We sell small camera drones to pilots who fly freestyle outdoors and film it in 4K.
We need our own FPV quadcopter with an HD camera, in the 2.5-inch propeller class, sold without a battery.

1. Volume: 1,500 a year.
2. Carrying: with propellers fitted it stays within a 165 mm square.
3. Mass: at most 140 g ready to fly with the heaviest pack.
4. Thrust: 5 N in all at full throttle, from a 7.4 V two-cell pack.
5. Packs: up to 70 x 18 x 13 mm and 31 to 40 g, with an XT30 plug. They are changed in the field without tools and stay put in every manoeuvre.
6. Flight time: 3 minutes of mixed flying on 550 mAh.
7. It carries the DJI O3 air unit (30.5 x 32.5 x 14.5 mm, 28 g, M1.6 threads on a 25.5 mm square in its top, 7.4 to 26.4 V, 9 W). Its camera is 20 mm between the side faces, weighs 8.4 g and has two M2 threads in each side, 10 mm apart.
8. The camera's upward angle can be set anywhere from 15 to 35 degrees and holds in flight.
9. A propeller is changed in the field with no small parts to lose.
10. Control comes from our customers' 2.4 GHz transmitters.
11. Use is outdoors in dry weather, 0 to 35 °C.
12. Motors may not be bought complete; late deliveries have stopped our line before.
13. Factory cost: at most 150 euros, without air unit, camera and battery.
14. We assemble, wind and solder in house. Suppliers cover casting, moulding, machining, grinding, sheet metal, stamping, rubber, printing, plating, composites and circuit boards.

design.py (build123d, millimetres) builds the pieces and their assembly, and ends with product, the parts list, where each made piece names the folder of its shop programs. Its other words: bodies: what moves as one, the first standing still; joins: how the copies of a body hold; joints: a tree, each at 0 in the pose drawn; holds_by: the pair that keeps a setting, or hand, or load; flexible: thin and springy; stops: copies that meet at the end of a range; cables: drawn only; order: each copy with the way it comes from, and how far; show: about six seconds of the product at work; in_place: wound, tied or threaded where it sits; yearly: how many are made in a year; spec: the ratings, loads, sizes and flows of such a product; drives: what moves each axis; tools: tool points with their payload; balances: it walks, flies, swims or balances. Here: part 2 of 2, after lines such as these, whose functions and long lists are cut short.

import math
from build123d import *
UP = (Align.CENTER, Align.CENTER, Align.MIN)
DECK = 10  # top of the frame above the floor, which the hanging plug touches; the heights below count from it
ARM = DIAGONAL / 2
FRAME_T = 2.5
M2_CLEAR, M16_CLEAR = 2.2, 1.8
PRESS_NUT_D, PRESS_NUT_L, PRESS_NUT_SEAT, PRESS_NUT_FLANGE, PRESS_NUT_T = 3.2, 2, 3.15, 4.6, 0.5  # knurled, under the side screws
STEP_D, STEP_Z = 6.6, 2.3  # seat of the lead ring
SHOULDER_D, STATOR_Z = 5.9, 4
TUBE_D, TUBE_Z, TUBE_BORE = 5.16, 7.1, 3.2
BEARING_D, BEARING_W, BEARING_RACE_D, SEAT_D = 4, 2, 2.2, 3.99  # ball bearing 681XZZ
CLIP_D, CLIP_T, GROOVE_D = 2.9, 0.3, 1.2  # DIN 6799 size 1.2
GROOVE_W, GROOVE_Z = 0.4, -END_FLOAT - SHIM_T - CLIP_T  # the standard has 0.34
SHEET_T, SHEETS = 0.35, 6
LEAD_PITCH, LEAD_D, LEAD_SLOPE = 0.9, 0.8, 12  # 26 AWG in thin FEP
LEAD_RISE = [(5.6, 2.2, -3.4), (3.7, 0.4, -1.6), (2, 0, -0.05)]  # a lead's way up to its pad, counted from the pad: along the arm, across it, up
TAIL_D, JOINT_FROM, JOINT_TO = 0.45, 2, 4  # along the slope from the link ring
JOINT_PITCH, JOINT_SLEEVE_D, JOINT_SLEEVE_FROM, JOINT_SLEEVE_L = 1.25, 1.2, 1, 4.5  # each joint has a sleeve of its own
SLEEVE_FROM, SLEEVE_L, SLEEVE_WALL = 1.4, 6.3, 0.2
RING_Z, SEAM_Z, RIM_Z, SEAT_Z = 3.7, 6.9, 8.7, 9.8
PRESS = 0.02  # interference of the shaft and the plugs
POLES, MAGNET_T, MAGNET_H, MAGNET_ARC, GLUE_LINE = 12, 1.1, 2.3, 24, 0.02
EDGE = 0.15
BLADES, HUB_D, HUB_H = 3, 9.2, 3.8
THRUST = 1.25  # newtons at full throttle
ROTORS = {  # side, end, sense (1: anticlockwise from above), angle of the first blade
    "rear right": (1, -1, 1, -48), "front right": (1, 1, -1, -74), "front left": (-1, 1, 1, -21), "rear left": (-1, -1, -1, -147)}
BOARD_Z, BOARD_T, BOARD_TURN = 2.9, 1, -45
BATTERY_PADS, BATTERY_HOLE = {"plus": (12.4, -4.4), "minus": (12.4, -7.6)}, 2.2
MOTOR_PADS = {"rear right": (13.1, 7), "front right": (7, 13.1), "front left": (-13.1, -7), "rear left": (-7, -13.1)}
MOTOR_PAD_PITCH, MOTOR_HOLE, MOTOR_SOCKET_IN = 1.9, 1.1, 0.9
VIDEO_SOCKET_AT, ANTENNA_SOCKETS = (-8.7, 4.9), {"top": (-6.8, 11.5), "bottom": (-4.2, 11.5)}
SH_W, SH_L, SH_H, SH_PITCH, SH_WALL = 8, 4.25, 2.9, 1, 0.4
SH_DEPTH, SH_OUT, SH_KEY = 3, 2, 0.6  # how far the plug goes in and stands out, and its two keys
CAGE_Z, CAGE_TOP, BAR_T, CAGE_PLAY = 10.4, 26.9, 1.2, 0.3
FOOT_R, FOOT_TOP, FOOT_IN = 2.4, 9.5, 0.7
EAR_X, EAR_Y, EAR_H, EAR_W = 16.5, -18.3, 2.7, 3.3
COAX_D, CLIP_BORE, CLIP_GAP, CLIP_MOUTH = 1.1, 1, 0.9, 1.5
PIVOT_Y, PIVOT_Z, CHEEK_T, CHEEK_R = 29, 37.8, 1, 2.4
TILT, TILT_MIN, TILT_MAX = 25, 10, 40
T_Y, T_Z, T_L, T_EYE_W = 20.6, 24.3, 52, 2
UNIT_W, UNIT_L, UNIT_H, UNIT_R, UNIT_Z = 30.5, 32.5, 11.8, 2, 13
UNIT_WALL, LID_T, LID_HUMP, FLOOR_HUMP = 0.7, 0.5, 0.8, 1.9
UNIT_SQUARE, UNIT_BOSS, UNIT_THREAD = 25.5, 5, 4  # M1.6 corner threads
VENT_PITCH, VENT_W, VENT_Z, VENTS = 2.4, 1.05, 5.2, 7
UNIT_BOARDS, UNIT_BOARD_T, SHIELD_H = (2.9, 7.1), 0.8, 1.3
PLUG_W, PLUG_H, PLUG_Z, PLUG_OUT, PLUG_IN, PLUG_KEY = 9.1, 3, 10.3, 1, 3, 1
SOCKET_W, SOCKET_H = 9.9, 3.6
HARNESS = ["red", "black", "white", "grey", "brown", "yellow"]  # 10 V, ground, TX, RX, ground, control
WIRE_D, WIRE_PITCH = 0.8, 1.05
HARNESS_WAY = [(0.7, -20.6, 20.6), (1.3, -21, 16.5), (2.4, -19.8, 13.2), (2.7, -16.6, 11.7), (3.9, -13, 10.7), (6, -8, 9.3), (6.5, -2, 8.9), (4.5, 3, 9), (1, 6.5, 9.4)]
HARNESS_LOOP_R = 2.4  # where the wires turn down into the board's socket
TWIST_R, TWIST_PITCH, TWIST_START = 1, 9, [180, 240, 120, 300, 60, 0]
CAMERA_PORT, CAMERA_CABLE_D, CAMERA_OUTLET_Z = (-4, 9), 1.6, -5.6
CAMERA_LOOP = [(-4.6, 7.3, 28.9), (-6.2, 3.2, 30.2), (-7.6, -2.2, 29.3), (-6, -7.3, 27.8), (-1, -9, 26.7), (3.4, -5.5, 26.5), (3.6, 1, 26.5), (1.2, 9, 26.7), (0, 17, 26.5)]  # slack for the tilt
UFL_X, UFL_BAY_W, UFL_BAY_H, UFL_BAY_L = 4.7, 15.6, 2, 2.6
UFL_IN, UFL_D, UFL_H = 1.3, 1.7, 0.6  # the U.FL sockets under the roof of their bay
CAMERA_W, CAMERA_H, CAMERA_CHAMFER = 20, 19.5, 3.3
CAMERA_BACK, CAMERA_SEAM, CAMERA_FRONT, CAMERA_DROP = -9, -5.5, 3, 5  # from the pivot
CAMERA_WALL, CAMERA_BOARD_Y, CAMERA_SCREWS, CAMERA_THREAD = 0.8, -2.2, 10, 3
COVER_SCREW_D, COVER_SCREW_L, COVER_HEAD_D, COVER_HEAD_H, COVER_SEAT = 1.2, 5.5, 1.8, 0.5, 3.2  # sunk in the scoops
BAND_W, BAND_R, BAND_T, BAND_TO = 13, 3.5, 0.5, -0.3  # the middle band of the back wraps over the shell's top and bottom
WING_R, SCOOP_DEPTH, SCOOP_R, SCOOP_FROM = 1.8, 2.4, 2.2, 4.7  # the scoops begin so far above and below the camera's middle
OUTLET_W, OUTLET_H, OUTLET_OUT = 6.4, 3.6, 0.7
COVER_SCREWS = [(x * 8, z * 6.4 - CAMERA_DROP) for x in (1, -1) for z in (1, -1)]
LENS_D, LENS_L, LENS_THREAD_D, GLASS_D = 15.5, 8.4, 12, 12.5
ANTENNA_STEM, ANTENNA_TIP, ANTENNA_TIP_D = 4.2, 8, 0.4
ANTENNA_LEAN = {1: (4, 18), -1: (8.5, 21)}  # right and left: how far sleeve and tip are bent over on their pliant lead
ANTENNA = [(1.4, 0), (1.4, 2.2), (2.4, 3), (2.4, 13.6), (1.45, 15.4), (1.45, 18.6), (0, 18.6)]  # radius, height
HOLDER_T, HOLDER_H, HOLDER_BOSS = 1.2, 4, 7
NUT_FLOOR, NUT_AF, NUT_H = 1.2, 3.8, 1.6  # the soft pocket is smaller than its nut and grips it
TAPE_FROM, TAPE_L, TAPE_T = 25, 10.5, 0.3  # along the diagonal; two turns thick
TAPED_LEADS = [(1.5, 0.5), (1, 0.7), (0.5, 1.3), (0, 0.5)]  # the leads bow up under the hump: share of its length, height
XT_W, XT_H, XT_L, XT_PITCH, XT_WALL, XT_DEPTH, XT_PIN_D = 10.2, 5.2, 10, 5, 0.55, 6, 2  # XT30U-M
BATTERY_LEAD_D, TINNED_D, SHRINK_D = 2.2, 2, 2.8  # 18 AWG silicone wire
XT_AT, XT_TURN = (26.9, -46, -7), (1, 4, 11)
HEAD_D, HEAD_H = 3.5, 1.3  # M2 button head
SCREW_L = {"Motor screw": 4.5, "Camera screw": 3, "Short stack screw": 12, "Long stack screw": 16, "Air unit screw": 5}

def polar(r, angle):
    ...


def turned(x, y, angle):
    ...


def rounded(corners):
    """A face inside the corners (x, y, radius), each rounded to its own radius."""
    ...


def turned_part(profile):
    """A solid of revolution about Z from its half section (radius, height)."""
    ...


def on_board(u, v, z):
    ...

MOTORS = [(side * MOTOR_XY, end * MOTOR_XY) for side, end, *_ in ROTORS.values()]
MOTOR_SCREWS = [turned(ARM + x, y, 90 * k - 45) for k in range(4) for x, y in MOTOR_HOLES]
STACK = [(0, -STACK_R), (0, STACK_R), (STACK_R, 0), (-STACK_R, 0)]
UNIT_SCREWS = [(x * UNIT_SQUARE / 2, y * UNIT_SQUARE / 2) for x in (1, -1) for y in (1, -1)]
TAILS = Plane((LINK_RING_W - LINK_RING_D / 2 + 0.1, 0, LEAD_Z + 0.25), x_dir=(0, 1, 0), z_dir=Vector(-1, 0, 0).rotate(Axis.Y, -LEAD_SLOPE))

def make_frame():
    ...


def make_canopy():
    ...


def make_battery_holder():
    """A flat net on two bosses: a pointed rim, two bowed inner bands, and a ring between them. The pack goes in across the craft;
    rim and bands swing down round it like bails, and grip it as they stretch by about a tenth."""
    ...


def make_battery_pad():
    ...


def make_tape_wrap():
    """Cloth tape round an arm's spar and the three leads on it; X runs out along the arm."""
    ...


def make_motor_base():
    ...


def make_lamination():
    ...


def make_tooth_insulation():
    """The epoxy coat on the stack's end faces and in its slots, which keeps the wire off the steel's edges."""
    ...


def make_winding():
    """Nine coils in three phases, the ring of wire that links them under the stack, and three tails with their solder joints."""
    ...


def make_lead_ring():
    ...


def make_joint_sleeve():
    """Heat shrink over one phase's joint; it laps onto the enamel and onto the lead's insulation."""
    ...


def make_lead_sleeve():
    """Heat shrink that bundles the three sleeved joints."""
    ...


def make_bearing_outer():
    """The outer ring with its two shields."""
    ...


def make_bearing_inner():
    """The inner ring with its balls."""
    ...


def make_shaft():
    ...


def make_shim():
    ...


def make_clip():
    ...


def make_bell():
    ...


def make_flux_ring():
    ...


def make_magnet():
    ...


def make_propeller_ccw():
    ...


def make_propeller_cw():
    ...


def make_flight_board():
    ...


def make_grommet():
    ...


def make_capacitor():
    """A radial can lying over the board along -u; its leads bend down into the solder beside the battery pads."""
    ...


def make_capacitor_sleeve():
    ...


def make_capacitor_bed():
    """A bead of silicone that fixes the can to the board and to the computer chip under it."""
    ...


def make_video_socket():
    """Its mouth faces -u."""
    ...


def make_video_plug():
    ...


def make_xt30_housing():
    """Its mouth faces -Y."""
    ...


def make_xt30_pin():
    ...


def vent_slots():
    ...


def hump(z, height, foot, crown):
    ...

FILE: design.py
def make_air_unit_case():
    top, slots, floor = UNIT_H - LID_T, vent_slots(), hump(0, -FLOOR_HUMP, (13, 25), (8, 21))
    with BuildPart() as case:
        with BuildSketch():
            RectangleRounded(UNIT_W, UNIT_L, UNIT_R)
        extrude(amount=top)
        add(floor)
        with BuildSketch(Plane.XY.offset(UNIT_WALL)):
            RectangleRounded(UNIT_W - 2 * UNIT_WALL, UNIT_L - 2 * UNIT_WALL, UNIT_R - UNIT_WALL)
            with Locations(*((x * 1.08, y * 1.12) for x, y in UNIT_SCREWS)):
                RectangleRounded(UNIT_BOSS, UNIT_BOSS + 1, 1, mode=Mode.SUBTRACT)
        extrude(amount=top, mode=Mode.SUBTRACT)
        with Locations(*((x, y, top) for x, y in UNIT_SCREWS)):
            Hole(0.8, UNIT_THREAD)  # M1.6
        with Locations((0, -UNIT_L / 2, 0)):  # bay of the antenna sockets
            Box(UFL_BAY_W + 1, UFL_BAY_L + 0.5, UFL_BAY_H + 0.5, align=(Align.CENTER, Align.MIN, Align.MIN))
            Box(UFL_BAY_W, UFL_BAY_L, UFL_BAY_H, align=(Align.CENTER, Align.MIN, Align.MIN), mode=Mode.SUBTRACT)
        with Locations(*((x * UFL_X, UFL_IN - UNIT_L / 2, UFL_BAY_H - UFL_H) for x in (1, -1))):
            Cylinder(UFL_D / 2, UFL_H, align=UP)
        with BuildSketch(Plane.XZ.offset(UNIT_L / 2), Plane.XZ.offset(UNIT_WALL - UNIT_L / 2)):
            add(slots)
        extrude(amount=-UNIT_WALL, mode=Mode.SUBTRACT)
        with BuildSketch(Plane.YZ.offset(UNIT_W / 2)):
            add(slots)
        extrude(amount=-UNIT_WALL, mode=Mode.SUBTRACT)
        with BuildSketch(Plane.YZ.offset(-UNIT_W / 2)):  # USB-C, card slot, pairing button
            with Locations((-3, 5.4)):
                SlotOverall(9, 3.2)
            with Locations((-1, 2)):
                SlotOverall(12, 1.1)
            with Locations((6, 5.4)):
                Circle(0.9)
        extrude(amount=UNIT_WALL, mode=Mode.SUBTRACT)
        with Locations((0, -UNIT_L / 2, PLUG_Z)):
            Box(SOCKET_W, 2 * UNIT_WALL, SOCKET_H, mode=Mode.SUBTRACT)
    return case.part


def make_air_unit_lid():
    crown = hump(UNIT_H, LID_HUMP, (18, 27), (14, 24))
    with BuildPart() as lid:
        with BuildSketch(Plane.XY.offset(UNIT_H - LID_T)):
            RectangleRounded(UNIT_W, UNIT_L, UNIT_R)
        extrude(amount=LID_T)
        add(crown)
        with BuildSketch(Plane.XZ.offset(UNIT_L / 2)):  # hood over the harness socket
            with Locations((0, UNIT_H)):
                Trapezoid(SOCKET_W + 2.2, LID_HUMP, 45, align=UP[1:])
        extrude(amount=-PLUG_IN - 2)
        with Locations((0, -UNIT_L / 2, PLUG_Z)):
            Box(SOCKET_W, 2 * (PLUG_IN + 1), SOCKET_H, mode=Mode.SUBTRACT)
        with Locations(*((x, y, UNIT_H) for x, y in UNIT_SCREWS)):
            Hole(M16_CLEAR / 2)
        with Locations((*CAMERA_PORT, UNIT_H)):
            Hole(CAMERA_CABLE_D / 2 + 0.3)
    return lid.part


def make_air_unit_board():
    """One of the two boards, with a shield can on each face."""
    with BuildPart() as board:
        with BuildSketch():
            Rectangle(UNIT_W - 2 * UNIT_WALL, UNIT_L - 2 * UNIT_WALL)
            with Locations(*((x * 1.08, y * 1.12) for x, y in UNIT_SCREWS)):
                Rectangle(UNIT_BOSS, UNIT_BOSS + 1, mode=Mode.SUBTRACT)
        extrude(amount=UNIT_BOARD_T)
        with Locations((0, 1, UNIT_BOARD_T / 2)):
            Box(19, 22, UNIT_BOARD_T + 2 * SHIELD_H)
        with Locations((0, 1.4 - UNIT_L / 2, UNIT_BOARD_T)):
            with GridLocations(VENT_PITCH, 0, VENTS + 1, 1):
                Box(1.2, 0.8, 0.5, align=UP)
    return board.part


def make_air_unit_socket():
    with BuildPart() as socket:
        Box(SOCKET_W, PLUG_IN + 1, SOCKET_H, align=(Align.CENTER, Align.MIN, Align.CENTER))
        Box(PLUG_W, PLUG_IN, PLUG_H, align=(Align.CENTER, Align.MIN, Align.CENTER), mode=Mode.SUBTRACT)
        with GridLocations(PLUG_W - PLUG_KEY, 0, 2, 1):
            with Locations((0, 0, (PLUG_KEY / 2 - PLUG_H) / 2)):
                Box(PLUG_KEY, PLUG_IN, PLUG_KEY / 2, align=(Align.CENTER, Align.MIN, Align.CENTER))
    return socket.part


def make_harness_plug():
    with BuildPart() as plug:
        with BuildSketch(Plane.XZ.offset(PLUG_OUT)):
            Rectangle(PLUG_W + PRESS, PLUG_H + PRESS)
            with Locations(*((x * (PLUG_W - PLUG_KEY) / 2, (PLUG_KEY / 2 - PLUG_H) / 2) for x in (1, -1))):
                Rectangle(PLUG_KEY + PRESS, PLUG_KEY / 2 + PRESS, mode=Mode.SUBTRACT)
        extrude(amount=-PLUG_OUT - PLUG_IN)
        with BuildSketch(Plane.XZ.offset(PLUG_OUT)):
            with GridLocations(WIRE_PITCH, 0, len(HARNESS), 1):
                Rectangle(WIRE_D, 1.4)
        extrude(amount=-2, mode=Mode.SUBTRACT)
    return plug.part


def make_antenna_plug():
    """A U.FL plug: its shell grips the socket under the roof of the bay."""
    with BuildPart() as plug:
        Cylinder(1.1, 1.5, align=(Align.CENTER, Align.CENTER, Align.MAX))
        Box(1.7, 1.9, 1.3, align=(Align.CENTER, Align.MAX, Align.MAX))
        Hole((UFL_D - PRESS) / 2, UFL_H)
    return plug.part


def make_antenna_retainer():
    with BuildPart() as retainer:
        Box(2 * UFL_X - 3, UFL_BAY_L, UFL_BAY_H, align=(Align.CENTER, Align.MIN, Align.MIN))
        Box(UFL_BAY_W, UFL_BAY_L, UFL_BAY_H - 1.5, align=(Align.CENTER, Align.MIN, Align.MIN))
    return retainer.part


def camera_section(inset):
    w, h, c = CAMERA_W / 2 - inset, CAMERA_H / 2 - inset, CAMERA_CHAMFER
    corners = [(w, c - h), (w, h - c), (w - c, h), (c - w, h), (-w, h - c), (-w, c - h), (c - w, -h), (w - c, -h)]
    return rounded([(x, z - CAMERA_DROP, 1.2) for x, z in corners])


def cover_screw_holes():
    with BuildPart() as holes:
        for d, depth in ((COVER_HEAD_D + 0.2, COVER_SEAT), (COVER_SCREW_D, COVER_SEAT + COVER_SCREW_L)):
            with BuildSketch(Plane.XZ.offset(-CAMERA_BACK)):
                with Locations(*COVER_SCREWS):
                    Circle(d / 2)
            extrude(amount=-depth)
    return holes.part


def band_laps(length):
    """The two ends of the back's middle band, which lie flush in the shell."""
    with BuildPart() as laps:
        with Locations(*((0, CAMERA_SEAM, z * (CAMERA_H - BAND_T) / 2 - CAMERA_DROP) for z in (1, -1))):
            Box(BAND_W, length, BAND_T, align=(Align.CENTER, Align.MIN, Align.CENTER))
    return laps.part


def make_camera_shell():
    """It looks along +Y; the origin lies on the tilt axis."""
    outside, inside = camera_section(0), camera_section(CAMERA_WALL)
    with BuildPart() as shell:
        with BuildSketch(Plane.XZ.offset(-CAMERA_SEAM)):
            add(outside)
        extrude(amount=CAMERA_SEAM - CAMERA_FRONT)
        chamfer(shell.faces().sort_by(Axis.Y)[-1].edges(), 0.5)
        with BuildSketch(Plane.XZ.offset(-CAMERA_SEAM)):
            add(inside)
        extrude(amount=CAMERA_SEAM - CAMERA_BOARD_Y, mode=Mode.SUBTRACT)
        with BuildSketch(Plane.XZ):
            with Locations((0, -CAMERA_DROP)):
                Circle(LENS_THREAD_D / 2)
        extrude(amount=CAMERA_FRONT + 1, both=True, mode=Mode.SUBTRACT)
        with BuildSketch(Plane.YZ.offset(CAMERA_W / 2), Plane.YZ.offset(CAMERA_THREAD - CAMERA_W / 2)):
            with Locations((0, 0), (0, -CAMERA_SCREWS)):
                Circle(1)  # M2
        extrude(amount=-CAMERA_THREAD, mode=Mode.SUBTRACT)
        add(cover_screw_holes(), mode=Mode.SUBTRACT)
        add(band_laps(BAND_TO - CAMERA_SEAM + EDGE), mode=Mode.SUBTRACT)
    return shell.part


def make_camera_back():
    """A middle band, rounded above and below, between two wings whose corners are scooped out for the screws."""
    outside, half = camera_section(0), CAMERA_H / 2
    band = rounded([(CAMERA_SEAM, half - CAMERA_DROP, 0), *((CAMERA_BACK, z * half - CAMERA_DROP, BAND_R - EDGE) for z in (1, -1)), (CAMERA_SEAM, -half - CAMERA_DROP, 0)])
    wings = rounded([(CAMERA_W / 2, CAMERA_SEAM, 0), (-CAMERA_W / 2, CAMERA_SEAM, 0), *((x * CAMERA_W / 2, CAMERA_BACK + 2 * EDGE, WING_R) for x in (-1, 1))])
    with BuildPart() as back:
        with BuildSketch(Plane.XZ.offset(-CAMERA_BACK)):
            add(outside)
            Rectangle(BAND_W, 2 * CAMERA_H, mode=Mode.SUBTRACT)
        extrude(amount=CAMERA_BACK - CAMERA_SEAM)
        extrude(wings, amount=CAMERA_H, both=True, mode=Mode.INTERSECT)
        with BuildSketch(Plane.XZ.offset(-CAMERA_BACK)):
            with Locations((0, -CAMERA_DROP)):
                with GridLocations(2 * BAND_W, 2 * SCOOP_FROM + BAND_W, 2, 2):
                    RectangleRounded(BAND_W, BAND_W, SCOOP_R)
        extrude(amount=-SCOOP_DEPTH, mode=Mode.SUBTRACT)
        with BuildSketch(Plane.YZ):
            add(band)
        extrude(amount=BAND_W / 2, both=True)
        add(band_laps(BAND_TO - CAMERA_SEAM))
        with BuildSketch(Plane.XZ.offset(-CAMERA_SEAM)):
            with Locations((0, -CAMERA_DROP)):
                RectangleRounded(BAND_W - 2 * CAMERA_WALL, CAMERA_H - 2 * BAND_R, 1)
        extrude(amount=CAMERA_SEAM - CAMERA_BACK - CAMERA_WALL, mode=Mode.SUBTRACT)
        add(cover_screw_holes(), mode=Mode.SUBTRACT)
        with BuildSketch(Plane.XZ.offset(-CAMERA_BACK)):  # collar of the cable
            with Locations((0, CAMERA_OUTLET_Z)):
                RectangleRounded(OUTLET_W, OUTLET_H, 1)
        extrude(amount=OUTLET_OUT)
        with BuildSketch(Plane.XZ.offset(OUTLET_OUT - CAMERA_BACK)):
            with Locations((0, CAMERA_OUTLET_Z)):
                Circle(CAMERA_CABLE_D / 2 + 0.3)
        extrude(amount=-OUTLET_OUT - CAMERA_WALL, mode=Mode.SUBTRACT)
    return back.part


def make_cover_screw():
    with BuildPart() as screw:
        Cylinder(COVER_HEAD_D / 2, COVER_HEAD_H, align=UP)
        Cylinder(COVER_SCREW_D / 2, COVER_SCREW_L, align=(Align.CENTER, Align.CENTER, Align.MAX))
        with Locations((0, 0, COVER_HEAD_H)):
            for turn in (0, 90):
                Box(1.3, 0.3, 0.6, rotation=(0, 0, turn), mode=Mode.SUBTRACT)
    return screw.part


def make_sensor_board():
    plan = camera_section(CAMERA_WALL)
    with BuildPart() as board:
        with BuildSketch(Plane.XZ.offset(-CAMERA_BOARD_Y)):
            add(plan)
        extrude(amount=UNIT_BOARD_T)
        with Locations((0, CAMERA_BOARD_Y, -CAMERA_DROP)):
            Box(7.6, 1.2, 5.7)  # 1/1.7-inch sensor
        add(cover_screw_holes(), mode=Mode.SUBTRACT)
    return board.part


def make_lens_barrel():
    r, neck = LENS_D / 2, LENS_THREAD_D / 2
    return turned_part([(neck - 1.2, -3), (neck, -3), (neck, 0), (r - 1, 0), (r - 1, 2.5), (r, 3.5), (r, LENS_L - 0.5), (r - 0.5, LENS_L), (GLASS_D / 2, LENS_L), (GLASS_D / 2, LENS_L - 2), (neck - 1.2, LENS_L - 2)])


def make_lens_glass():
    with BuildPart() as glass:
        with BuildSketch(Plane.XZ):
            with BuildLine():
                Polyline((0, LENS_L + 0.8), (0, LENS_L - 2), (GLASS_D / 2, LENS_L - 2), (GLASS_D / 2, LENS_L - 0.6))
                TangentArc((0, LENS_L + 0.8), (GLASS_D / 2, LENS_L - 0.6), tangent=(1, 0))
            make_face()
        revolve(axis=Axis.Z)
    return glass.part


def make_antenna_stem():
    """The length of coaxial lead in the ear, up to where it bends; z = 0 is the top of the ear."""
    with BuildPart() as stem:
        Cylinder(COAX_D / 2, EAR_H, align=(Align.CENTER, Align.CENTER, Align.MAX))
        Sphere(COAX_D / 2, arc_size1=0, align=UP)
    return stem.part


def make_video_antenna():
    """A sleeve dipole in heat shrink on its coaxial lead; the origin lies in the bend above the ear."""
    body = turned_part([(0, 0.1), (COAX_D / 2, 0.1), (COAX_D / 2, ANTENNA_STEM), *((r, ANTENNA_STEM + z) for r, z in ANTENNA)])
    with BuildPart() as antenna:
        add(body)
        Sphere(COAX_D / 2, mode=Mode.SUBTRACT)
        with Locations((0, 0, ANTENNA_STEM + ANTENNA[-1][1])):
            Sphere(ANTENNA_TIP_D / 2, mode=Mode.SUBTRACT)
    return antenna.part


def make_antenna_tip():
    with BuildPart() as tip:
        with BuildSketch(Plane.XZ):
            with Locations((0, ANTENNA_TIP / 2)):
                SlotCenterToCenter(ANTENNA_TIP, ANTENNA_TIP_D, rotation=90)
            split(bisect_by=Plane.YZ)
        revolve(axis=Axis.Z)
    return tip.part


def make_t_antenna():
    with BuildPart() as dipole:
        Cylinder(COAX_D / 2, T_L, rotation=(0, 90, 0))
        Box(7, 2, 1.8)
        Box(2.4, 2, 4, align=(Align.CENTER, Align.CENTER, Align.MAX))
    return dipole.part


# ---------------------------------------------------------------- screws
def button_screw(d, length, head_d, head_h, key):
    with BuildPart() as screw:
        with BuildSketch(Plane.XZ):
            with BuildLine():
                Polyline((key * 0.65, head_h), (0, head_h), (0, -length), (d / 2 - 0.2, -length), (d / 2, 0.2 - length), (d / 2, 0), (head_d / 2, 0), (head_d / 2, head_h / 4))
                RadiusArc((head_d / 2, head_h / 4), (key * 0.65, head_h), -head_d / 2)
            make_face()
        revolve(axis=Axis.Z)
        with BuildSketch(Plane.XY.offset(head_h)):
            RegularPolygon(key / 2, 6, major_radius=False)
        extrude(amount=-0.7 * head_h, mode=Mode.SUBTRACT)
    return screw.part


def make_m2_screw(length):
    return button_screw(2, length, HEAD_D, HEAD_H, 1.3)


def make_unit_screw():
    return button_screw(1.6, SCREW_L["Air unit screw"], 3, 0.9, 0.9)


def make_nut():
    with BuildPart() as nut:
        with BuildSketch():
            RegularPolygon(2, 6, major_radius=False)
            Circle(1, mode=Mode.SUBTRACT)
        extrude(amount=NUT_H)
    return nut.part


def make_press_nut():
    """Its flange bears on z = 0, its knurled shank points up."""
    r = PRESS_NUT_D / 2
    return turned_part([(1, -PRESS_NUT_T), (PRESS_NUT_FLANGE / 2 - EDGE, -PRESS_NUT_T), (PRESS_NUT_FLANGE / 2, EDGE - PRESS_NUT_T), (PRESS_NUT_FLANGE / 2, 0),
                        (r, 0), (r, PRESS_NUT_L - EDGE), (r - EDGE, PRESS_NUT_L), (1, PRESS_NUT_L)])


def at(x, y, z, turn=(0, 0, 0)):
    """A place whose height counts from the deck."""
    return Location((x, y, DECK + z), turn)


STATOR_AT = [at(x, y, 0, (0, 0, math.degrees(math.atan2(y, x)))) for x, y in MOTORS]
ROTOR_AT = [at(x, y, 0, (0, 0, row[3])) for (x, y), row in zip(MOTORS, ROTORS.values())]
TAPE_AT = [place * Pos(TAPE_FROM - ARM, 0, 0) for place in STATOR_AT]
CAMERA_AT = at(0, PIVOT_Y, PIVOT_Z, (TILT, 0, 0))
LENS_AT = CAMERA_AT * Location((0, CAMERA_FRONT, -CAMERA_DROP), (-90, 0, 0))
UNIT_AT = at(0, 0, UNIT_Z)
ANTENNA_AT = [at(x * EAR_X, EAR_Y, CAGE_TOP, (0, lean, 0)) for x, (lean, _) in ANTENNA_LEAN.items()]
TIP_AT = [place * Location((0, 0, ANTENNA_STEM + ANTENNA[-1][1]), (0, tip - lean, 0)) for place, (lean, tip) in zip(ANTENNA_AT, ANTENNA_LEAN.values())]
BOARD_TOP = at(0, 0, BOARD_Z + BOARD_T, (0, 0, BOARD_TURN))
XT30_AT = at(*XT_AT, XT_TURN)

if __name__ == "__main__":
    base, lamination, insulation, winding, lead_ring, sleeve = make_motor_base(), make_lamination(), make_tooth_insulation(), make_winding(), make_lead_ring(), make_lead_sleeve()
    outer, inner, shaft, shim, clip = make_bearing_outer(), make_bearing_inner(), make_shaft(), make_shim(), make_clip()
    bell, flux_ring, magnet, ccw, cw = make_bell(), make_flux_ring(), make_magnet(), make_propeller_ccw(), make_propeller_cw()
    screw = {name: make_m2_screw(length) for name, length in SCREW_L.items() if name != "Air unit screw"}
    unit_screw, cover_screw, nut, grommet, tape = make_unit_screw(), make_cover_screw(), make_nut(), make_grommet(), make_tape_wrap()
    unit_board, antenna, tip, antenna_plug, pin = make_air_unit_board(), make_video_antenna(), make_antenna_tip(), make_antenna_plug(), make_xt30_pin()
    joint_sleeve, stem, press_nut = make_joint_sleeve(), make_antenna_stem(), make_press_nut()
    races = [place * Pos(0, 0, z) for place in STATOR_AT for z in (0, TUBE_Z - BEARING_W)]
    assembly = Compound(children=[
        at(0, 0, 0) * make_frame(),  # Frame-1
        at(0, 0, 0) * make_canopy(),  # Canopy-1
        at(0, 0, -FRAME_T) * make_battery_holder(),  # Battery holder-1
        at(0, 0, -FRAME_T) * make_battery_pad(),  # Battery pad-1
        *[place * tape for place in TAPE_AT],  # Tape wrap
        *[place * base for place in STATOR_AT],  # Motor base
        *[place * Pos(0, 0, STATOR_Z + k * SHEET_T) * lamination for place in STATOR_AT for k in range(SHEETS)],  # Lamination
        *[place * Pos(0, 0, STATOR_Z) * insulation for place in STATOR_AT],  # Tooth insulation
        *[place * winding for place in STATOR_AT],  # Winding
        *[place * Pos(0, 0, STEP_Z) * lead_ring for place in STATOR_AT],  # Lead ring
        *[place * TAILS.location * Pos(k * JOINT_PITCH, 0, JOINT_SLEEVE_FROM) * joint_sleeve for place in STATOR_AT for k in (-1, 0, 1)],  # Joint sleeve
        *[place * sleeve for place in STATOR_AT],  # Lead sleeve
        *[place * outer for place in races],  # Bearing outer ring
        *[place * inner for place in races],  # Bearing inner ring
        *[place * shaft for place in ROTOR_AT],  # Shaft
        *[place * Pos(0, 0, GROOVE_Z + CLIP_T) * shim for place in ROTOR_AT],  # Shim
        *[place * Pos(0, 0, GROOVE_Z) * clip for place in STATOR_AT],  # E-clip
        *[place * bell for place in ROTOR_AT],  # Bell
        *[place * flux_ring for place in ROTOR_AT],  # Flux ring
        *[place * Rot(0, 0, k * 360 / POLES) * magnet for place in ROTOR_AT for k in range(0, POLES, 2)],  # North magnet
        *[place * Rot(0, 0, k * 360 / POLES) * magnet for place in ROTOR_AT for k in range(1, POLES, 2)],  # South magnet
        *[place * Pos(0, 0, SEAT_Z) * ccw for place in ROTOR_AT[0::2]],  # Propeller CCW
        *[place * Pos(0, 0, SEAT_Z) * cw for place in ROTOR_AT[1::2]],  # Propeller CW
        *[at(x, y, -FRAME_T, (180, 0, 0)) * screw["Motor screw"] for x, y in MOTOR_SCREWS],  # Motor screw
        at(0, 0, BOARD_Z, (0, 0, BOARD_TURN)) * make_flight_board(),  # Flight board-1
        BOARD_TOP * make_capacitor(),  # Capacitor-1
        BOARD_TOP * make_capacitor_sleeve(),  # Capacitor sleeve-1
        BOARD_TOP * make_capacitor_bed(),  # Capacitor bed-1
        BOARD_TOP * Pos(VIDEO_SOCKET_AT) * make_video_socket(),  # Video socket-1
        BOARD_TOP * Pos(VIDEO_SOCKET_AT) * make_video_plug(),  # Video plug-1
        *[at(x, y, 0) * grommet for x, y in STACK],  # Grommet
        *[at(x, y, FOOT_TOP) * screw["Long stack screw"] for x, y in STACK[:2]],  # Long stack screw
        *[at(x, y, FOOT_TOP) * screw["Short stack screw"] for x, y in STACK[2:]],  # Short stack screw
        *[at(x, y, -FRAME_T - NUT_H - NUT_FLOOR) * nut for x, y in STACK[:2]],  # Stack nut
        *[at(x, y, -FRAME_T) * press_nut for x, y in STACK[2:]],  # Press nut
        XT30_AT * make_xt30_housing(),  # XT30 housing-1
        *[XT30_AT * Pos(x * XT_PITCH / 2, 0, 0) * pin for x in (1, -1)],  # XT30 pin
        UNIT_AT * make_air_unit_case(),  # Air unit case-1
        UNIT_AT * make_air_unit_lid(),  # Air unit lid-1
        *[UNIT_AT * Pos(0, 0, z) * unit_board for z in UNIT_BOARDS],  # Air unit board
        UNIT_AT * Pos(0, -UNIT_L / 2, PLUG_Z) * make_air_unit_socket(),  # Air unit socket-1
        UNIT_AT * Pos(0, -UNIT_L / 2, 0) * make_antenna_retainer(),  # Antenna retainer-1
        *[UNIT_AT * Pos(x * UFL_X, UFL_IN - UNIT_L / 2, UFL_BAY_H) * antenna_plug for x in (1, -1)],  # Antenna plug
        UNIT_AT * Pos(0, -UNIT_L / 2, PLUG_Z) * make_harness_plug(),  # Harness plug-1
        *[at(x, y, CAGE_TOP) * unit_screw for x, y in UNIT_SCREWS],  # Air unit screw
        *[at(x * EAR_X, EAR_Y, CAGE_TOP) * stem for x in ANTENNA_LEAN],  # Video antenna stem
        *[place * antenna for place in ANTENNA_AT],  # Video antenna
        *[place * tip for place in TIP_AT],  # Video antenna tip
        at(0, T_Y, T_Z) * make_t_antenna(),  # T antenna-1
        CAMERA_AT * make_camera_shell(),  # Camera shell-1
        CAMERA_AT * make_camera_back(),  # Camera back-1
        CAMERA_AT * make_sensor_board(),  # Sensor board-1
        *[CAMERA_AT * Location((x, CAMERA_BACK + COVER_SEAT, z), (90, 0, 0)) * cover_screw for x, z in COVER_SCREWS],  # Camera back screw
        LENS_AT * make_lens_barrel(),  # Lens barrel-1
        LENS_AT * make_lens_glass(),  # Lens glass-1
        *[CAMERA_AT * Location((x * (CAMERA_W / 2 + CHEEK_T), 0, z), (0, x * 90, 0)) * screw["Camera screw"] for x in (1, -1) for z in (0, -CAMERA_SCREWS)],  # Camera screw
    ])


def cable(d, finish, points, on_camera=0):
    """A lead through points whose heights count from the deck; its last points may ride on the camera."""
    spots = [Vector(p) + Vector(0, 0, DECK) for p in points]
    steps = [(b - a).normalized() for a, b in zip(spots, spots[1:])]
    ways = [steps[0], *((a + b).normalized() for a, b in zip(steps, steps[1:])), steps[-1]]
    bodies = ["frame"] * (len(spots) - on_camera) + ["camera"] * on_camera
    return {"d": d, "finish": finish, "through": [[on, [round(v, 2) for v in p], [round(v, 3) for v in way]] for on, p, way in zip(bodies, spots, ways)]}


def motor_lead(name, k):
    """One phase: from its joint in the sleeve, along the spar and under its tape, up to its pad on the board."""
    side, end, *_ = ROTORS[name]
    off, low = (k - 1) * LEAD_PITCH, LEAD_D / 2 + 0.05
    in_sleeve = lambda along: from_deck(STATOR_AT[1] * TAILS.location, ((k - 1) * JOINT_PITCH, 0, along))
    on_arm = lambda s, t, z: Vector(*turned(s, t, 45), z)
    u, v = MOTOR_PADS["front right"]
    pad = Vector(on_board(u - (k - 1) * MOTOR_PAD_PITCH, v, BOARD_Z + BOARD_T + low))
    way = [in_sleeve(JOINT_TO), in_sleeve(SLEEVE_FROM + SLEEVE_L + 0.3), *(on_arm(TAPE_FROM + share * TAPE_L, off, z) for share, z in TAPED_LEADS),
           on_arm(TAPE_FROM - 3, 1.3 * off - 1.3, low + 0.2), *(pad + on_arm(*step) for step in LEAD_RISE), pad]
    return cable(LEAD_D, "black rubber", [(side * x, end * y, z) for x, y, z in way])


def battery_lead(pad, side, finish, way):
    """The tinned end on its pad, the wire down through the arm's window, and the heat shrink on the plug's cup."""
    u, v = BATTERY_PADS[pad]
    tinned = [on_board(u + du, v, BOARD_Z + BOARD_T + dz) for du, dz in ((0, 0.2), (1.8, 0), (3.2, -0.8))]
    cup = [from_deck(XT30_AT, (side * XT_PITCH / 2, XT_L + y, 0)) for y in (4, 0)]
    return [cable(TINNED_D, "silver", tinned), cable(BATTERY_LEAD_D, finish, [tinned[-1], *way, *cup]), cable(SHRINK_D, finish, cup)]

def harness_wire(k):
    """One of six wires, twisted from the air unit's plug down and under its floor to the plug on the board."""
    x, y, z = (k - 2.5) * WIRE_PITCH, -UNIT_L / 2 - PLUG_OUT, UNIT_Z + PLUG_Z
    way = [(x, y + 0.3, z), (x, y - 0.8, z)]
    spine = Edge.make_spline([Vector(p) for p in HARNESS_WAY])
    across, count = Vector(1, 0, 0), round(spine.length / 1.5)
    for n in range(count + 1):
        ahead = spine % (n / count)
        across = (across - ahead * across.dot(ahead)).normalized()
        c, s = polar(TWIST_R, TWIST_START[k] + 360 * n / count * spine.length / TWIST_PITCH)
        way.append(tuple(spine @ (n / count) + across * c + ahead.cross(across) * s))
    u, v = VIDEO_SOCKET_AT[0] - SH_L / 2 - SH_OUT, VIDEO_SOCKET_AT[1] + (2.5 - k) * SH_PITCH
    loop = [(3, HARNESS_LOOP_R - 0.2), *(polar(HARNESS_LOOP_R, a) for a in range(90, 271, 45)), (SH_OUT / 2, -HARNESS_LOOP_R)]
    lean = lambda dz: (dz + HARNESS_LOOP_R) / 4.5  # away from the front arch
    way += [on_board(u + du, v - lean(dz), BOARD_Z + BOARD_T + SH_H / 2 + HARNESS_LOOP_R + dz) for du, dz in loop]
    return cable(WIRE_D, HARNESS[k] + " plastic", way)


def from_deck(place, point):
    return tuple((place * Pos(point)).position - Vector(0, 0, DECK))


CABLES = [
    *battery_lead("plus", 1, "#e0452a plastic", [(11.8, -17.5, 0.9), (16.3, -21.1, -1.9), (22.4, -26.3, -4.9)]),
    *battery_lead("minus", -1, "black rubber", [(9.8, -18.8, 1.3), (13.8, -21.1, -1.7), (17.6, -26, -4.9)]),
    *(motor_lead(name, k) for name in ROTORS for k in range(3)),
    *(harness_wire(k) for k in range(len(HARNESS))),
    *(cable(COAX_D, "black rubber", [(x * EAR_X, EAR_Y, CAGE_TOP - EAR_H), *((x * out, EAR_Y - 0.2, z) for out, z in sag), (x * UFL_X, -UNIT_L / 2 - 0.5, UNIT_Z + UFL_BAY_H - 0.7)])
      for x, sag in ((1, [(15.3, 21.8), (10.5, 18.7), (6.4, 16)]), (-1, [(14.5, 20.4), (10.6, 16.2), (6.8, 14.3)]))),
    cable(CAMERA_CABLE_D, "black rubber", [(*CAMERA_PORT, UNIT_Z + UNIT_BOARDS[1] + UNIT_BOARD_T + SHIELD_H), (*CAMERA_PORT, UNIT_Z + UNIT_H + LID_HUMP), *CAMERA_LOOP,
                                           *(from_deck(CAMERA_AT, (0, y, CAMERA_OUTLET_Z)) for y in (CAMERA_BACK - 2.5, CAMERA_BACK - OUTLET_OUT, CAMERA_BOARD_Y - UNIT_BOARD_T))], 2),
    cable(COAX_D, "black rubber", [(0, T_Y, T_Z - 4), (0.6, T_Y, 17.5), (3.4, 20.3, 13.8), (6.4, 20.1, 10.2), (7.1, 17.6, 7.1), (5.4, 15, 5.7), on_board(*ANTENNA_SOCKETS["top"], 5.4)]),
    cable(COAX_D, "black rubber", [on_board(*ANTENNA_SOCKETS["bottom"], 1.2), (0, 4, 0.8), (-5.5, -6, 0.8), (-7.6, -12.5, 1.4), (-8.3, -16, 1.8)]),
    cable(0.6, "white plastic", [(-8.3, -16, 1.8), (-9.6, -24, 0.9), (-11.1, -29, -1.1), (-16.5, -35, -4), (-22.4, -41, -6.9)]),
]


def copies(name, count, first=1):
    return [f"{name}-{first + k}" for k in range(count)]


def of_motor(name, m, each=1):
    return copies(name, each, m * each + 1)


def male(d, pitch, length):
    return [{"male": True, "d": d, "pitch": pitch, "from": [0, 0, 0], "to": [0, 0, -length]}]


def made(folder, material, finish):
    return {"folder": folder, "material": material, "finish": finish}


def bought(name, material, finish, grams, **more):
    return {"bought": name, "material": material, "finish": finish, "grams": grams, **more}


AIR_UNIT = "DJI O3 air unit, 7.4 to 26.4 V 9 W"
CAMERA = "DJI O3 camera module with its coaxial cable"
DIPOLE = "5.8 GHz linear sleeve dipole with U.FL lead"
XT30 = "XT30U-M battery plug, 30 A"
BEARING = "ball bearing 681XZZ, 1.5 x 4 x 2"
STEEL, THREAD_LOCK, PATCH = "stainless steel 304", "thread lock", "nylon locking patch"
ABOVE, BELOW, AHEAD, BEHIND = [0, 0, 1], [0, 0, -1], [0, 1, 0], [0, -1, 0]
PROPELLERS = ["Propeller CCW-1", "Propeller CW-1", "Propeller CCW-2", "Propeller CW-2"]
UNIT_PARTS = ["Air unit case-1", "Air unit lid-1", *copies("Air unit board", 2), "Air unit socket-1"]
CAMERA_PARTS = ["Camera shell-1", "Camera back-1", "Sensor board-1", *copies("Camera back screw", 4), "Lens barrel-1", "Lens glass-1"]


def motor_steps(m):
    one = lambda name: of_motor(name, m)
    outward = [*Vector(MOTORS[m]).normalized()]
    put = lambda names, way, travel: {"put": names, "from": way, "travel": travel}
    sheets, outer_rings, inner_rings = of_motor("Lamination", m, SHEETS), of_motor("Bearing outer ring", m, 2), of_motor("Bearing inner ring", m, 2)
    magnets, lead_way = [*of_motor("North magnet", m, POLES // 2), *of_motor("South magnet", m, POLES // 2)], [*Plane(STATOR_AT[m] * TAILS.location).z_dir]
    return [
        {"group": f"stator {m + 1}", "steps": [{"put": sheets[:1]}, *(put([sheet], ABOVE, 5) for sheet in sheets[1:]),
                                               {"put": one("Tooth insulation"), "in_place": "poured"}, {"put": one("Winding"), "in_place": "wound"}]},
        {"group": f"bell {m + 1}", "steps": [{"put": one("Bell")}, put(one("Flux ring"), BELOW, 15), *(put([magnet], BELOW, 15) for magnet in magnets)]},
        {"group": f"shaft {m + 1}", "steps": [{"put": one("Shaft")}, put(one("E-clip"), [-v for v in outward], 10), put(one("Shim"), ABOVE, 20)]},
        {"group": f"motor {m + 1}", "steps": [
            {"put": one("Motor base")}, put([outer_rings[0], inner_rings[0]], BELOW, 6), put([outer_rings[1], inner_rings[1]], ABOVE, 6),
            put(one("Lead ring"), ABOVE, 10), put([f"@stator {m + 1}"], ABOVE, 10), *(put([sleeve], lead_way, 8) for sleeve in of_motor("Joint sleeve", m, 3)), put(one("Lead sleeve"), lead_way, 8),
            # the shaft stands on an anvil while the bell is pressed on; the motor is then run up and balanced with a dab of epoxy putty
            put([f"@shaft {m + 1}"], BELOW, 20), put([f"@bell {m + 1}"], ABOVE, 15)]},
        put([f"@motor {m + 1}"], ABOVE, 20), put(of_motor("Motor screw", m, 4), BELOW, 10)]


def motor_joins(m):
    one = lambda name: of_motor(name, m)[0]
    sheets, sleeves = of_motor("Lamination", m, SHEETS), of_motor("Joint sleeve", m, 3)
    return [*([sheet, one("Motor base"), "glue"] for sheet in sheets), [one("Tooth insulation"), sheets[0], "glue"], [one("Winding"), one("Tooth insulation"), "tie"],
            [one("Lead ring"), one("Motor base"), "glue"], *([sleeve, one("Winding"), "glue"] for sleeve in sleeves), [one("Lead sleeve"), sleeves[0], "glue"],
            *([ring, one("Motor base"), "press"] for ring in of_motor("Bearing outer ring", m, 2)),
            [one("Shaft"), one("Bell"), "press"], [one("Flux ring"), one("Bell"), "glue"],  # shaft and bearings also have retaining compound
            [one("E-clip"), one("Shaft"), "snap"], [PROPELLERS[m], one("Shaft"), "press"],
            *([magnet, one("Flux ring"), "glue"] for pole in ("North", "South") for magnet in of_motor(pole + " magnet", m, POLES // 2)), [one("Tape wrap"), "Frame-1", "glue"]]


product = {
    "name": "2.5-inch FPV quadcopter",
    "yearly": 1500,
    "pieces": {
        "Frame": made("frame", "phenolic laminate", "#2b2b2d plastic"),
        "Canopy": made("canopy", "PA12", "#28282a plastic"),
        "Battery holder": {**made("battery_holder", "TPU", "#1c1c1e plastic"), "flexible": True},
        "Battery pad": made("battery_pad", "rubber EPDM", "black rubber"),
        "Motor base": made("motor_base", "aluminium 7075-T6", "#4d4642 anodised aluminium"),
        "Lamination": made("lamination", "electrical steel M270-35A", "steel"),
        "Lead ring": made("lead_ring", "phenolic laminate", "black plastic"),
        "Shaft": made("shaft", "stainless steel 420", "stainless steel"),
        "Bell": made("bell", "aluminium 7075-T6", "#625752 anodised aluminium"),
        "Flux ring": made("flux_ring", "mild steel S235", "#45424a nickel"),
        "Propeller CCW": made("propeller_ccw", "PA6", "#55575b plastic"),
        "Propeller CW": made("propeller_cw", "PA6", "#55575b plastic"),
        "Flight board": made("flight_board", "FR4", "#9a6a1e plastic"),
        "Tooth insulation": bought("insulating epoxy resin coat, class F", "epoxy resin", "#2f8f6b plastic", 0.03),
        "Winding": bought("enamelled copper wire 0.28, wound as a 9-slot motor stator, 11 turns a tooth in delta, 11420 rpm/V, 7.4 V 9 A", "copper", "copper", 0.55),
        **{pole + " magnet": bought(f"N52SH arc magnet, 1.1 x 2.3, 24 degrees, {pole.lower()} pole inward", "neodymium", "nickel", 0.053) for pole in ("North", "South")},
        "Bearing outer ring": bought(BEARING, "bearing steel 100Cr6", "steel", 0.09),
        "Bearing inner ring": bought(BEARING, "bearing steel 100Cr6", "steel", 0.03),
        "Shim": bought("brass shim washer 1.5 x 2.3 x 0.2", "brass C260", "brass", 0.004),
        "E-clip": bought("E-clip DIN 6799 size 1.2", "spring steel", "blackened steel", 0.01, flexible=True),
        "Joint sleeve": bought("heat-shrink tube 1.2, adhesive lined", "rubber", "black rubber", 0.004),
        "Lead sleeve": bought("heat-shrink tube 3.5, adhesive lined", "rubber", "black rubber", 0.02),
        "Tape wrap": bought("acetate cloth tape 10 mm", "fabric", "#29292b fabric", 0.04),
        "Grommet": bought("silicone damping grommet M2, 4.5 x 6.6 free", "silicone", "black rubber", 0.07),
        "Capacitor": bought("polymer electrolytic capacitor 220 uF 16 V, 5 x 9", "aluminium", "#232326 plastic", 0.4),
        "Capacitor bed": bought("neutral-cure silicone adhesive", "silicone", "black rubber", 0.02),
        "Capacitor sleeve": bought("heat-shrink tube 1.5, adhesive lined", "rubber", "#8e1c28 plastic", 0.005),
        "Video socket": bought("JST SM06B-SRSS-TB socket, six ways, 1 A", "PA6", "white plastic", 0.15),
        "Video plug": bought("JST SHR-06V-S keyed plug, six ways, 1 A, crimped on 28 AWG wire of 0.8", "PA6", "white plastic", 0.08),
        "XT30 housing": bought(XT30, "PA6", "#f2cf13 plastic", 0.35),
        "XT30 pin": bought(XT30, "brass C360", "gold", 0.22),
        "Air unit case": bought(AIR_UNIT, "aluminium", "#262628 paint", 7.5, threads=[
            {"male": False, "d": 1.6, "pitch": 0.35, "from": [x, y, UNIT_H - LID_T], "to": [x, y, UNIT_H - LID_T - UNIT_THREAD]} for x, y in UNIT_SCREWS]),
        "Air unit lid": bought(AIR_UNIT, "aluminium", "#303033 paint", 2.5),
        "Air unit board": bought(AIR_UNIT, "FR4", "#57524a plastic", 8.8),
        "Air unit socket": bought(AIR_UNIT, "PA6", "black plastic", 0.2),
        "Antenna retainer": bought(AIR_UNIT, "aluminium", "#262628 paint", 0.2),  # comes off by two small screws
        "Antenna plug": bought("U.FL plug for 1.13 coaxial cable", "brass C260", "nickel", 0.03),
        "Harness plug": bought("6-way keyed plug of the air unit harness, 2 A", "PA6", "white plastic", 0.15),
        "Video antenna": bought(DIPOLE, "PVC", "#262628 plastic", 0.8),
        "Video antenna stem": bought(DIPOLE, "PVC", "#262628 plastic", 0.01),
        "Video antenna tip": bought(DIPOLE, "copper", "silver", 0.009),
        "T antenna": bought("2.4 GHz T dipole with U.FL lead", "PVC", "#1e2a2b plastic", 0.45),
        "Camera shell": bought(CAMERA, "aluminium", "#2a2a2d paint", 2.3, threads=[
            {"male": False, "d": 2, "pitch": 0.4, "from": [x * CAMERA_W / 2, 0, z], "to": [x * (CAMERA_W / 2 - CAMERA_THREAD), 0, z]} for x in (1, -1) for z in (0, -CAMERA_SCREWS)]),
        "Camera back": bought(CAMERA, "aluminium", "#1f1f22 paint", 1.4),
        "Camera back screw": bought(CAMERA, STEEL, "blackened steel", 0.06),
        "Sensor board": bought(CAMERA, "FR4", "#1d3b26 plastic", 1.3),
        "Lens barrel": bought(CAMERA, "PC", "#2a2a2d plastic", 1.6),
        "Lens glass": bought(CAMERA, "glass", "#10141f plastic", 1.6),
        **{name: bought(f"button head screw M2x{SCREW_L[name]} with {lock}", STEEL, "stainless steel", grams, threads=male(2, 0.4, SCREW_L[name]))
           for name, grams, lock in (("Motor screw", 0.15, THREAD_LOCK), ("Camera screw", 0.12, PATCH), ("Short stack screw", 0.29, PATCH), ("Long stack screw", 0.37, PATCH))},
        "Air unit screw": bought("button head screw M1.6x5 with " + THREAD_LOCK, STEEL, "stainless steel", 0.09, threads=male(1.6, 0.35, SCREW_L["Air unit screw"])),
        "Stack nut": {"bought": "ISO4032 M2"},  # the stack screws are run in until the grommets are squeezed by 1 mm, and their patches keep them there
        "Press nut": bought("knurled press nut M2 for carbon plate, shank 3.2 x 2", STEEL, "stainless steel", 0.12, threads=[
            {"male": False, "d": 2, "pitch": 0.4, "from": [0, 0, PRESS_NUT_L], "to": [0, 0, -PRESS_NUT_T]}]),
    },
    "bodies": {
        "frame": [],
        **{name + " rotor": [PROPELLERS[m], *(c for piece, each in (("Shaft", 1), ("Bell", 1), ("Flux ring", 1), ("North magnet", POLES // 2), ("South magnet", POLES // 2), ("Shim", 1), ("E-clip", 1), ("Bearing inner ring", 2)) for c in of_motor(piece, m, each))]
           for m, name in enumerate(ROTORS)},
        "camera": [*CAMERA_PARTS, *copies("Camera screw", 4)],
    },
    "joins": [
        *(join for m in range(4) for join in motor_joins(m)),
        *([grommet, "Flight board-1", "snap"] for grommet in copies("Grommet", 4)),
        ["Capacitor-1", "Flight board-1", "solder"], ["Capacitor sleeve-1", "Capacitor-1", "glue"], ["Video socket-1", "Flight board-1", "solder"],
        ["Capacitor bed-1", "Flight board-1", "glue"], ["Capacitor bed-1", "Capacitor-1", "glue"],
        ["Harness plug-1", "Air unit socket-1", "press"], ["Video plug-1", "Video socket-1", "press"],  # friction locks, undone by hand
        ["Battery pad-1", "Frame-1", "glue"], *([nut, "Frame-1", "press"] for nut in copies("Press nut", 2)),
        *([plug, "Air unit case-1", "press"] for plug in copies("Antenna plug", 2)),  # pushed onto their sockets, where the retainer keeps them
        *([stem, "Canopy-1", "glue"] for stem in copies("Video antenna stem", 2)),  # a drop of epoxy in each ear
        ["T antenna-1", "Canopy-1", "snap"],
    ],
    "joints": [
        *({"name": name, "type": "hinge", "on": "frame", "moves": name + " rotor", "at": [x, y, DECK + STATOR_Z], "axis": ABOVE} for name, (x, y) in zip(ROTORS, MOTORS)),
        {"name": "camera tilt", "type": "hinge", "on": "frame", "moves": "camera", "at": [0, PIVOT_Y, DECK + PIVOT_Z], "axis": [1, 0, 0],
         "range": [TILT_MIN - TILT, TILT_MAX - TILT], "holds_by": ["Camera screw-1", "Canopy-1"]},  # all four screws clamp the cheeks
    ],
    "stops": [{"joint": "camera tilt", "at": end - TILT, "between": ["Camera screw-2", "Canopy-1"]} for end in (TILT_MIN, TILT_MAX)],
    # 0.84 mN m an ampere, less 0.5 A of losses. The propeller takes 1.7 mN m hovering at 17,500 rpm, and 7 at 36,000, where the computer caps the speed and so the current; in a dive it runs up to 45,000.
    "drives": [{"joint": name, "by": [f"Winding-{m + 1}", f"Flux ring-{m + 1}"], "rated": 0.004, "peak": 0.007, "speed": 270000, "brake": False} for m, name in enumerate(ROTORS)],
    "tools": [{"on": "Battery holder-1", "at": [0, 0, DECK - FRAME_T - HOLDER_H], "payload_kg": 0.04}],
    "balances": True,
    # Rails: battery 7.4 V, 5 A hovering, 8 A in mixed flight and 29 A for seconds, by the XT30 and two 18 AWG leads; 10 V 1 A (2 A for moments) from the board's step-up converter;
    # 5 V 2 A from its step-down converter; 3.3 V 0.3 A twice, for the computer, gyroscope and motor controllers, and for the receiver.
    # As on all such craft the battery has no fuse: the converters limit their own current, and the computer reads the voltage and warns at 3.5 V a cell.
    # Each motor: its own EFM8 controller, three gate drivers and three dual N transistors on the board, 8.8 A peak by three leads; it is commutated by back EMF and brakes by its bridge.
    # Air unit: 10 V 0.9 A, serial and control lines by the six-wire harness, with a keyed plug at each end. Camera: the air unit's coaxial cable. Video antennas: two U.FL leads.
    # Gyroscope: on the board's SPI bus. Receiver: on the board, with the T antenna and the trailing one on U.FL sockets. Pulling the XT30 cuts all.
    "cables": CABLES,
    "order": [
        {"put": ["Frame-1"]},
        {"put": copies("Press nut", 2), "from": BELOW, "travel": 6},
        *(step for m in range(4) for step in motor_steps(m)),
        {"put": ["Battery pad-1"], "from": BELOW, "travel": 10},
        {"group": "capacitor", "steps": [{"put": ["Capacitor-1"]}, {"put": ["Capacitor sleeve-1"], "in_place": "threaded"}]},
        {"group": "board", "steps": [
            {"put": ["Flight board-1"]}, {"put": ["Video socket-1", "@capacitor"], "from": ABOVE, "travel": 10}, {"put": ["Capacitor bed-1"], "in_place": "poured"},
            {"put": ["Video plug-1"], "from": [*on_board(-1, 0, 0)], "travel": 5}, {"put": copies("Grommet", 4), "from": BELOW, "travel": 8}]},
        {"put": ["@board"], "from": ABOVE, "travel": 25},
        {"put": ["XT30 housing-1", *copies("XT30 pin", 2)], "from": BEHIND, "travel": 25},  # its leads go up through the arm's window and are soldered
        {"put": copies("Tape wrap", 4), "in_place": "wound"},
        {"put": ["Canopy-1"], "from": ABOVE, "travel": 25},
        {"put": copies("Short stack screw", 2), "from": ABOVE, "travel": 40},
        {"group": "holder", "steps": [{"put": ["Battery holder-1"]}, {"put": copies("Stack nut", 2), "from": BELOW, "travel": 6}]},
        {"put": ["@holder"], "from": BELOW, "travel": 10},
        {"put": copies("Long stack screw", 2), "from": ABOVE, "travel": 40},
        *({"put": [f"Video antenna stem-{k}", f"Video antenna-{k}", f"Video antenna tip-{k}"], "from": ABOVE, "travel": 8} for k in (1, 2)),  # each plug is crimped on once its lead is through the ear
        {"put": UNIT_PARTS, "from": AHEAD, "travel": 60},
        {"put": copies("Air unit screw", 4), "from": ABOVE, "travel": 25},
        {"put": ["Harness plug-1"], "from": BEHIND, "travel": 10},
        {"put": copies("Antenna plug", 2), "path": [[0, 0, -UFL_H - 0.1], [0, -10, 0]]},
        {"put": ["Antenna retainer-1"], "from": BEHIND, "travel": 10},
        *({"put": [propeller], "path": [[0, 0, 2 * HUB_H], [x, y, 0]]} for propeller, (x, y) in zip(PROPELLERS, MOTORS)),  # a pin through the frame backs each shaft, to spare the bearings
        {"put": ["T antenna-1"], "from": AHEAD, "travel": 25},
        {"put": CAMERA_PARTS, "from": AHEAD, "travel": 30},  # it has hung on the air unit's cable since that went in
        {"put": copies("Camera screw", 2), "from": [1, 0, 0], "travel": 10},
        {"put": copies("Camera screw", 2, 3), "from": [-1, 0, 0], "travel": 10},
    ],
    "show": [
        {"move": {"camera tilt": TILT_MIN - TILT}, "seconds": 0.7},
        {"move": {"camera tilt": TILT_MAX - TILT}, "seconds": 1},
        {"move": {"camera tilt": 0, **{name: row[2] * 360 for name, row in ROTORS.items()}}, "seconds": 1.3},
        {"move": {name: row[2] * 3240 for name, row in ROTORS.items()}, "seconds": 3.5, "steady": True},
    ],
    "spec": {"grams": 83, "volts": 7.4, "loads": [{"on": PROPELLERS[0], "newtons": THRUST, "way": ABOVE, "at": [*MOTORS[0], DECK + SEAT_Z + HUB_H]}]},
}
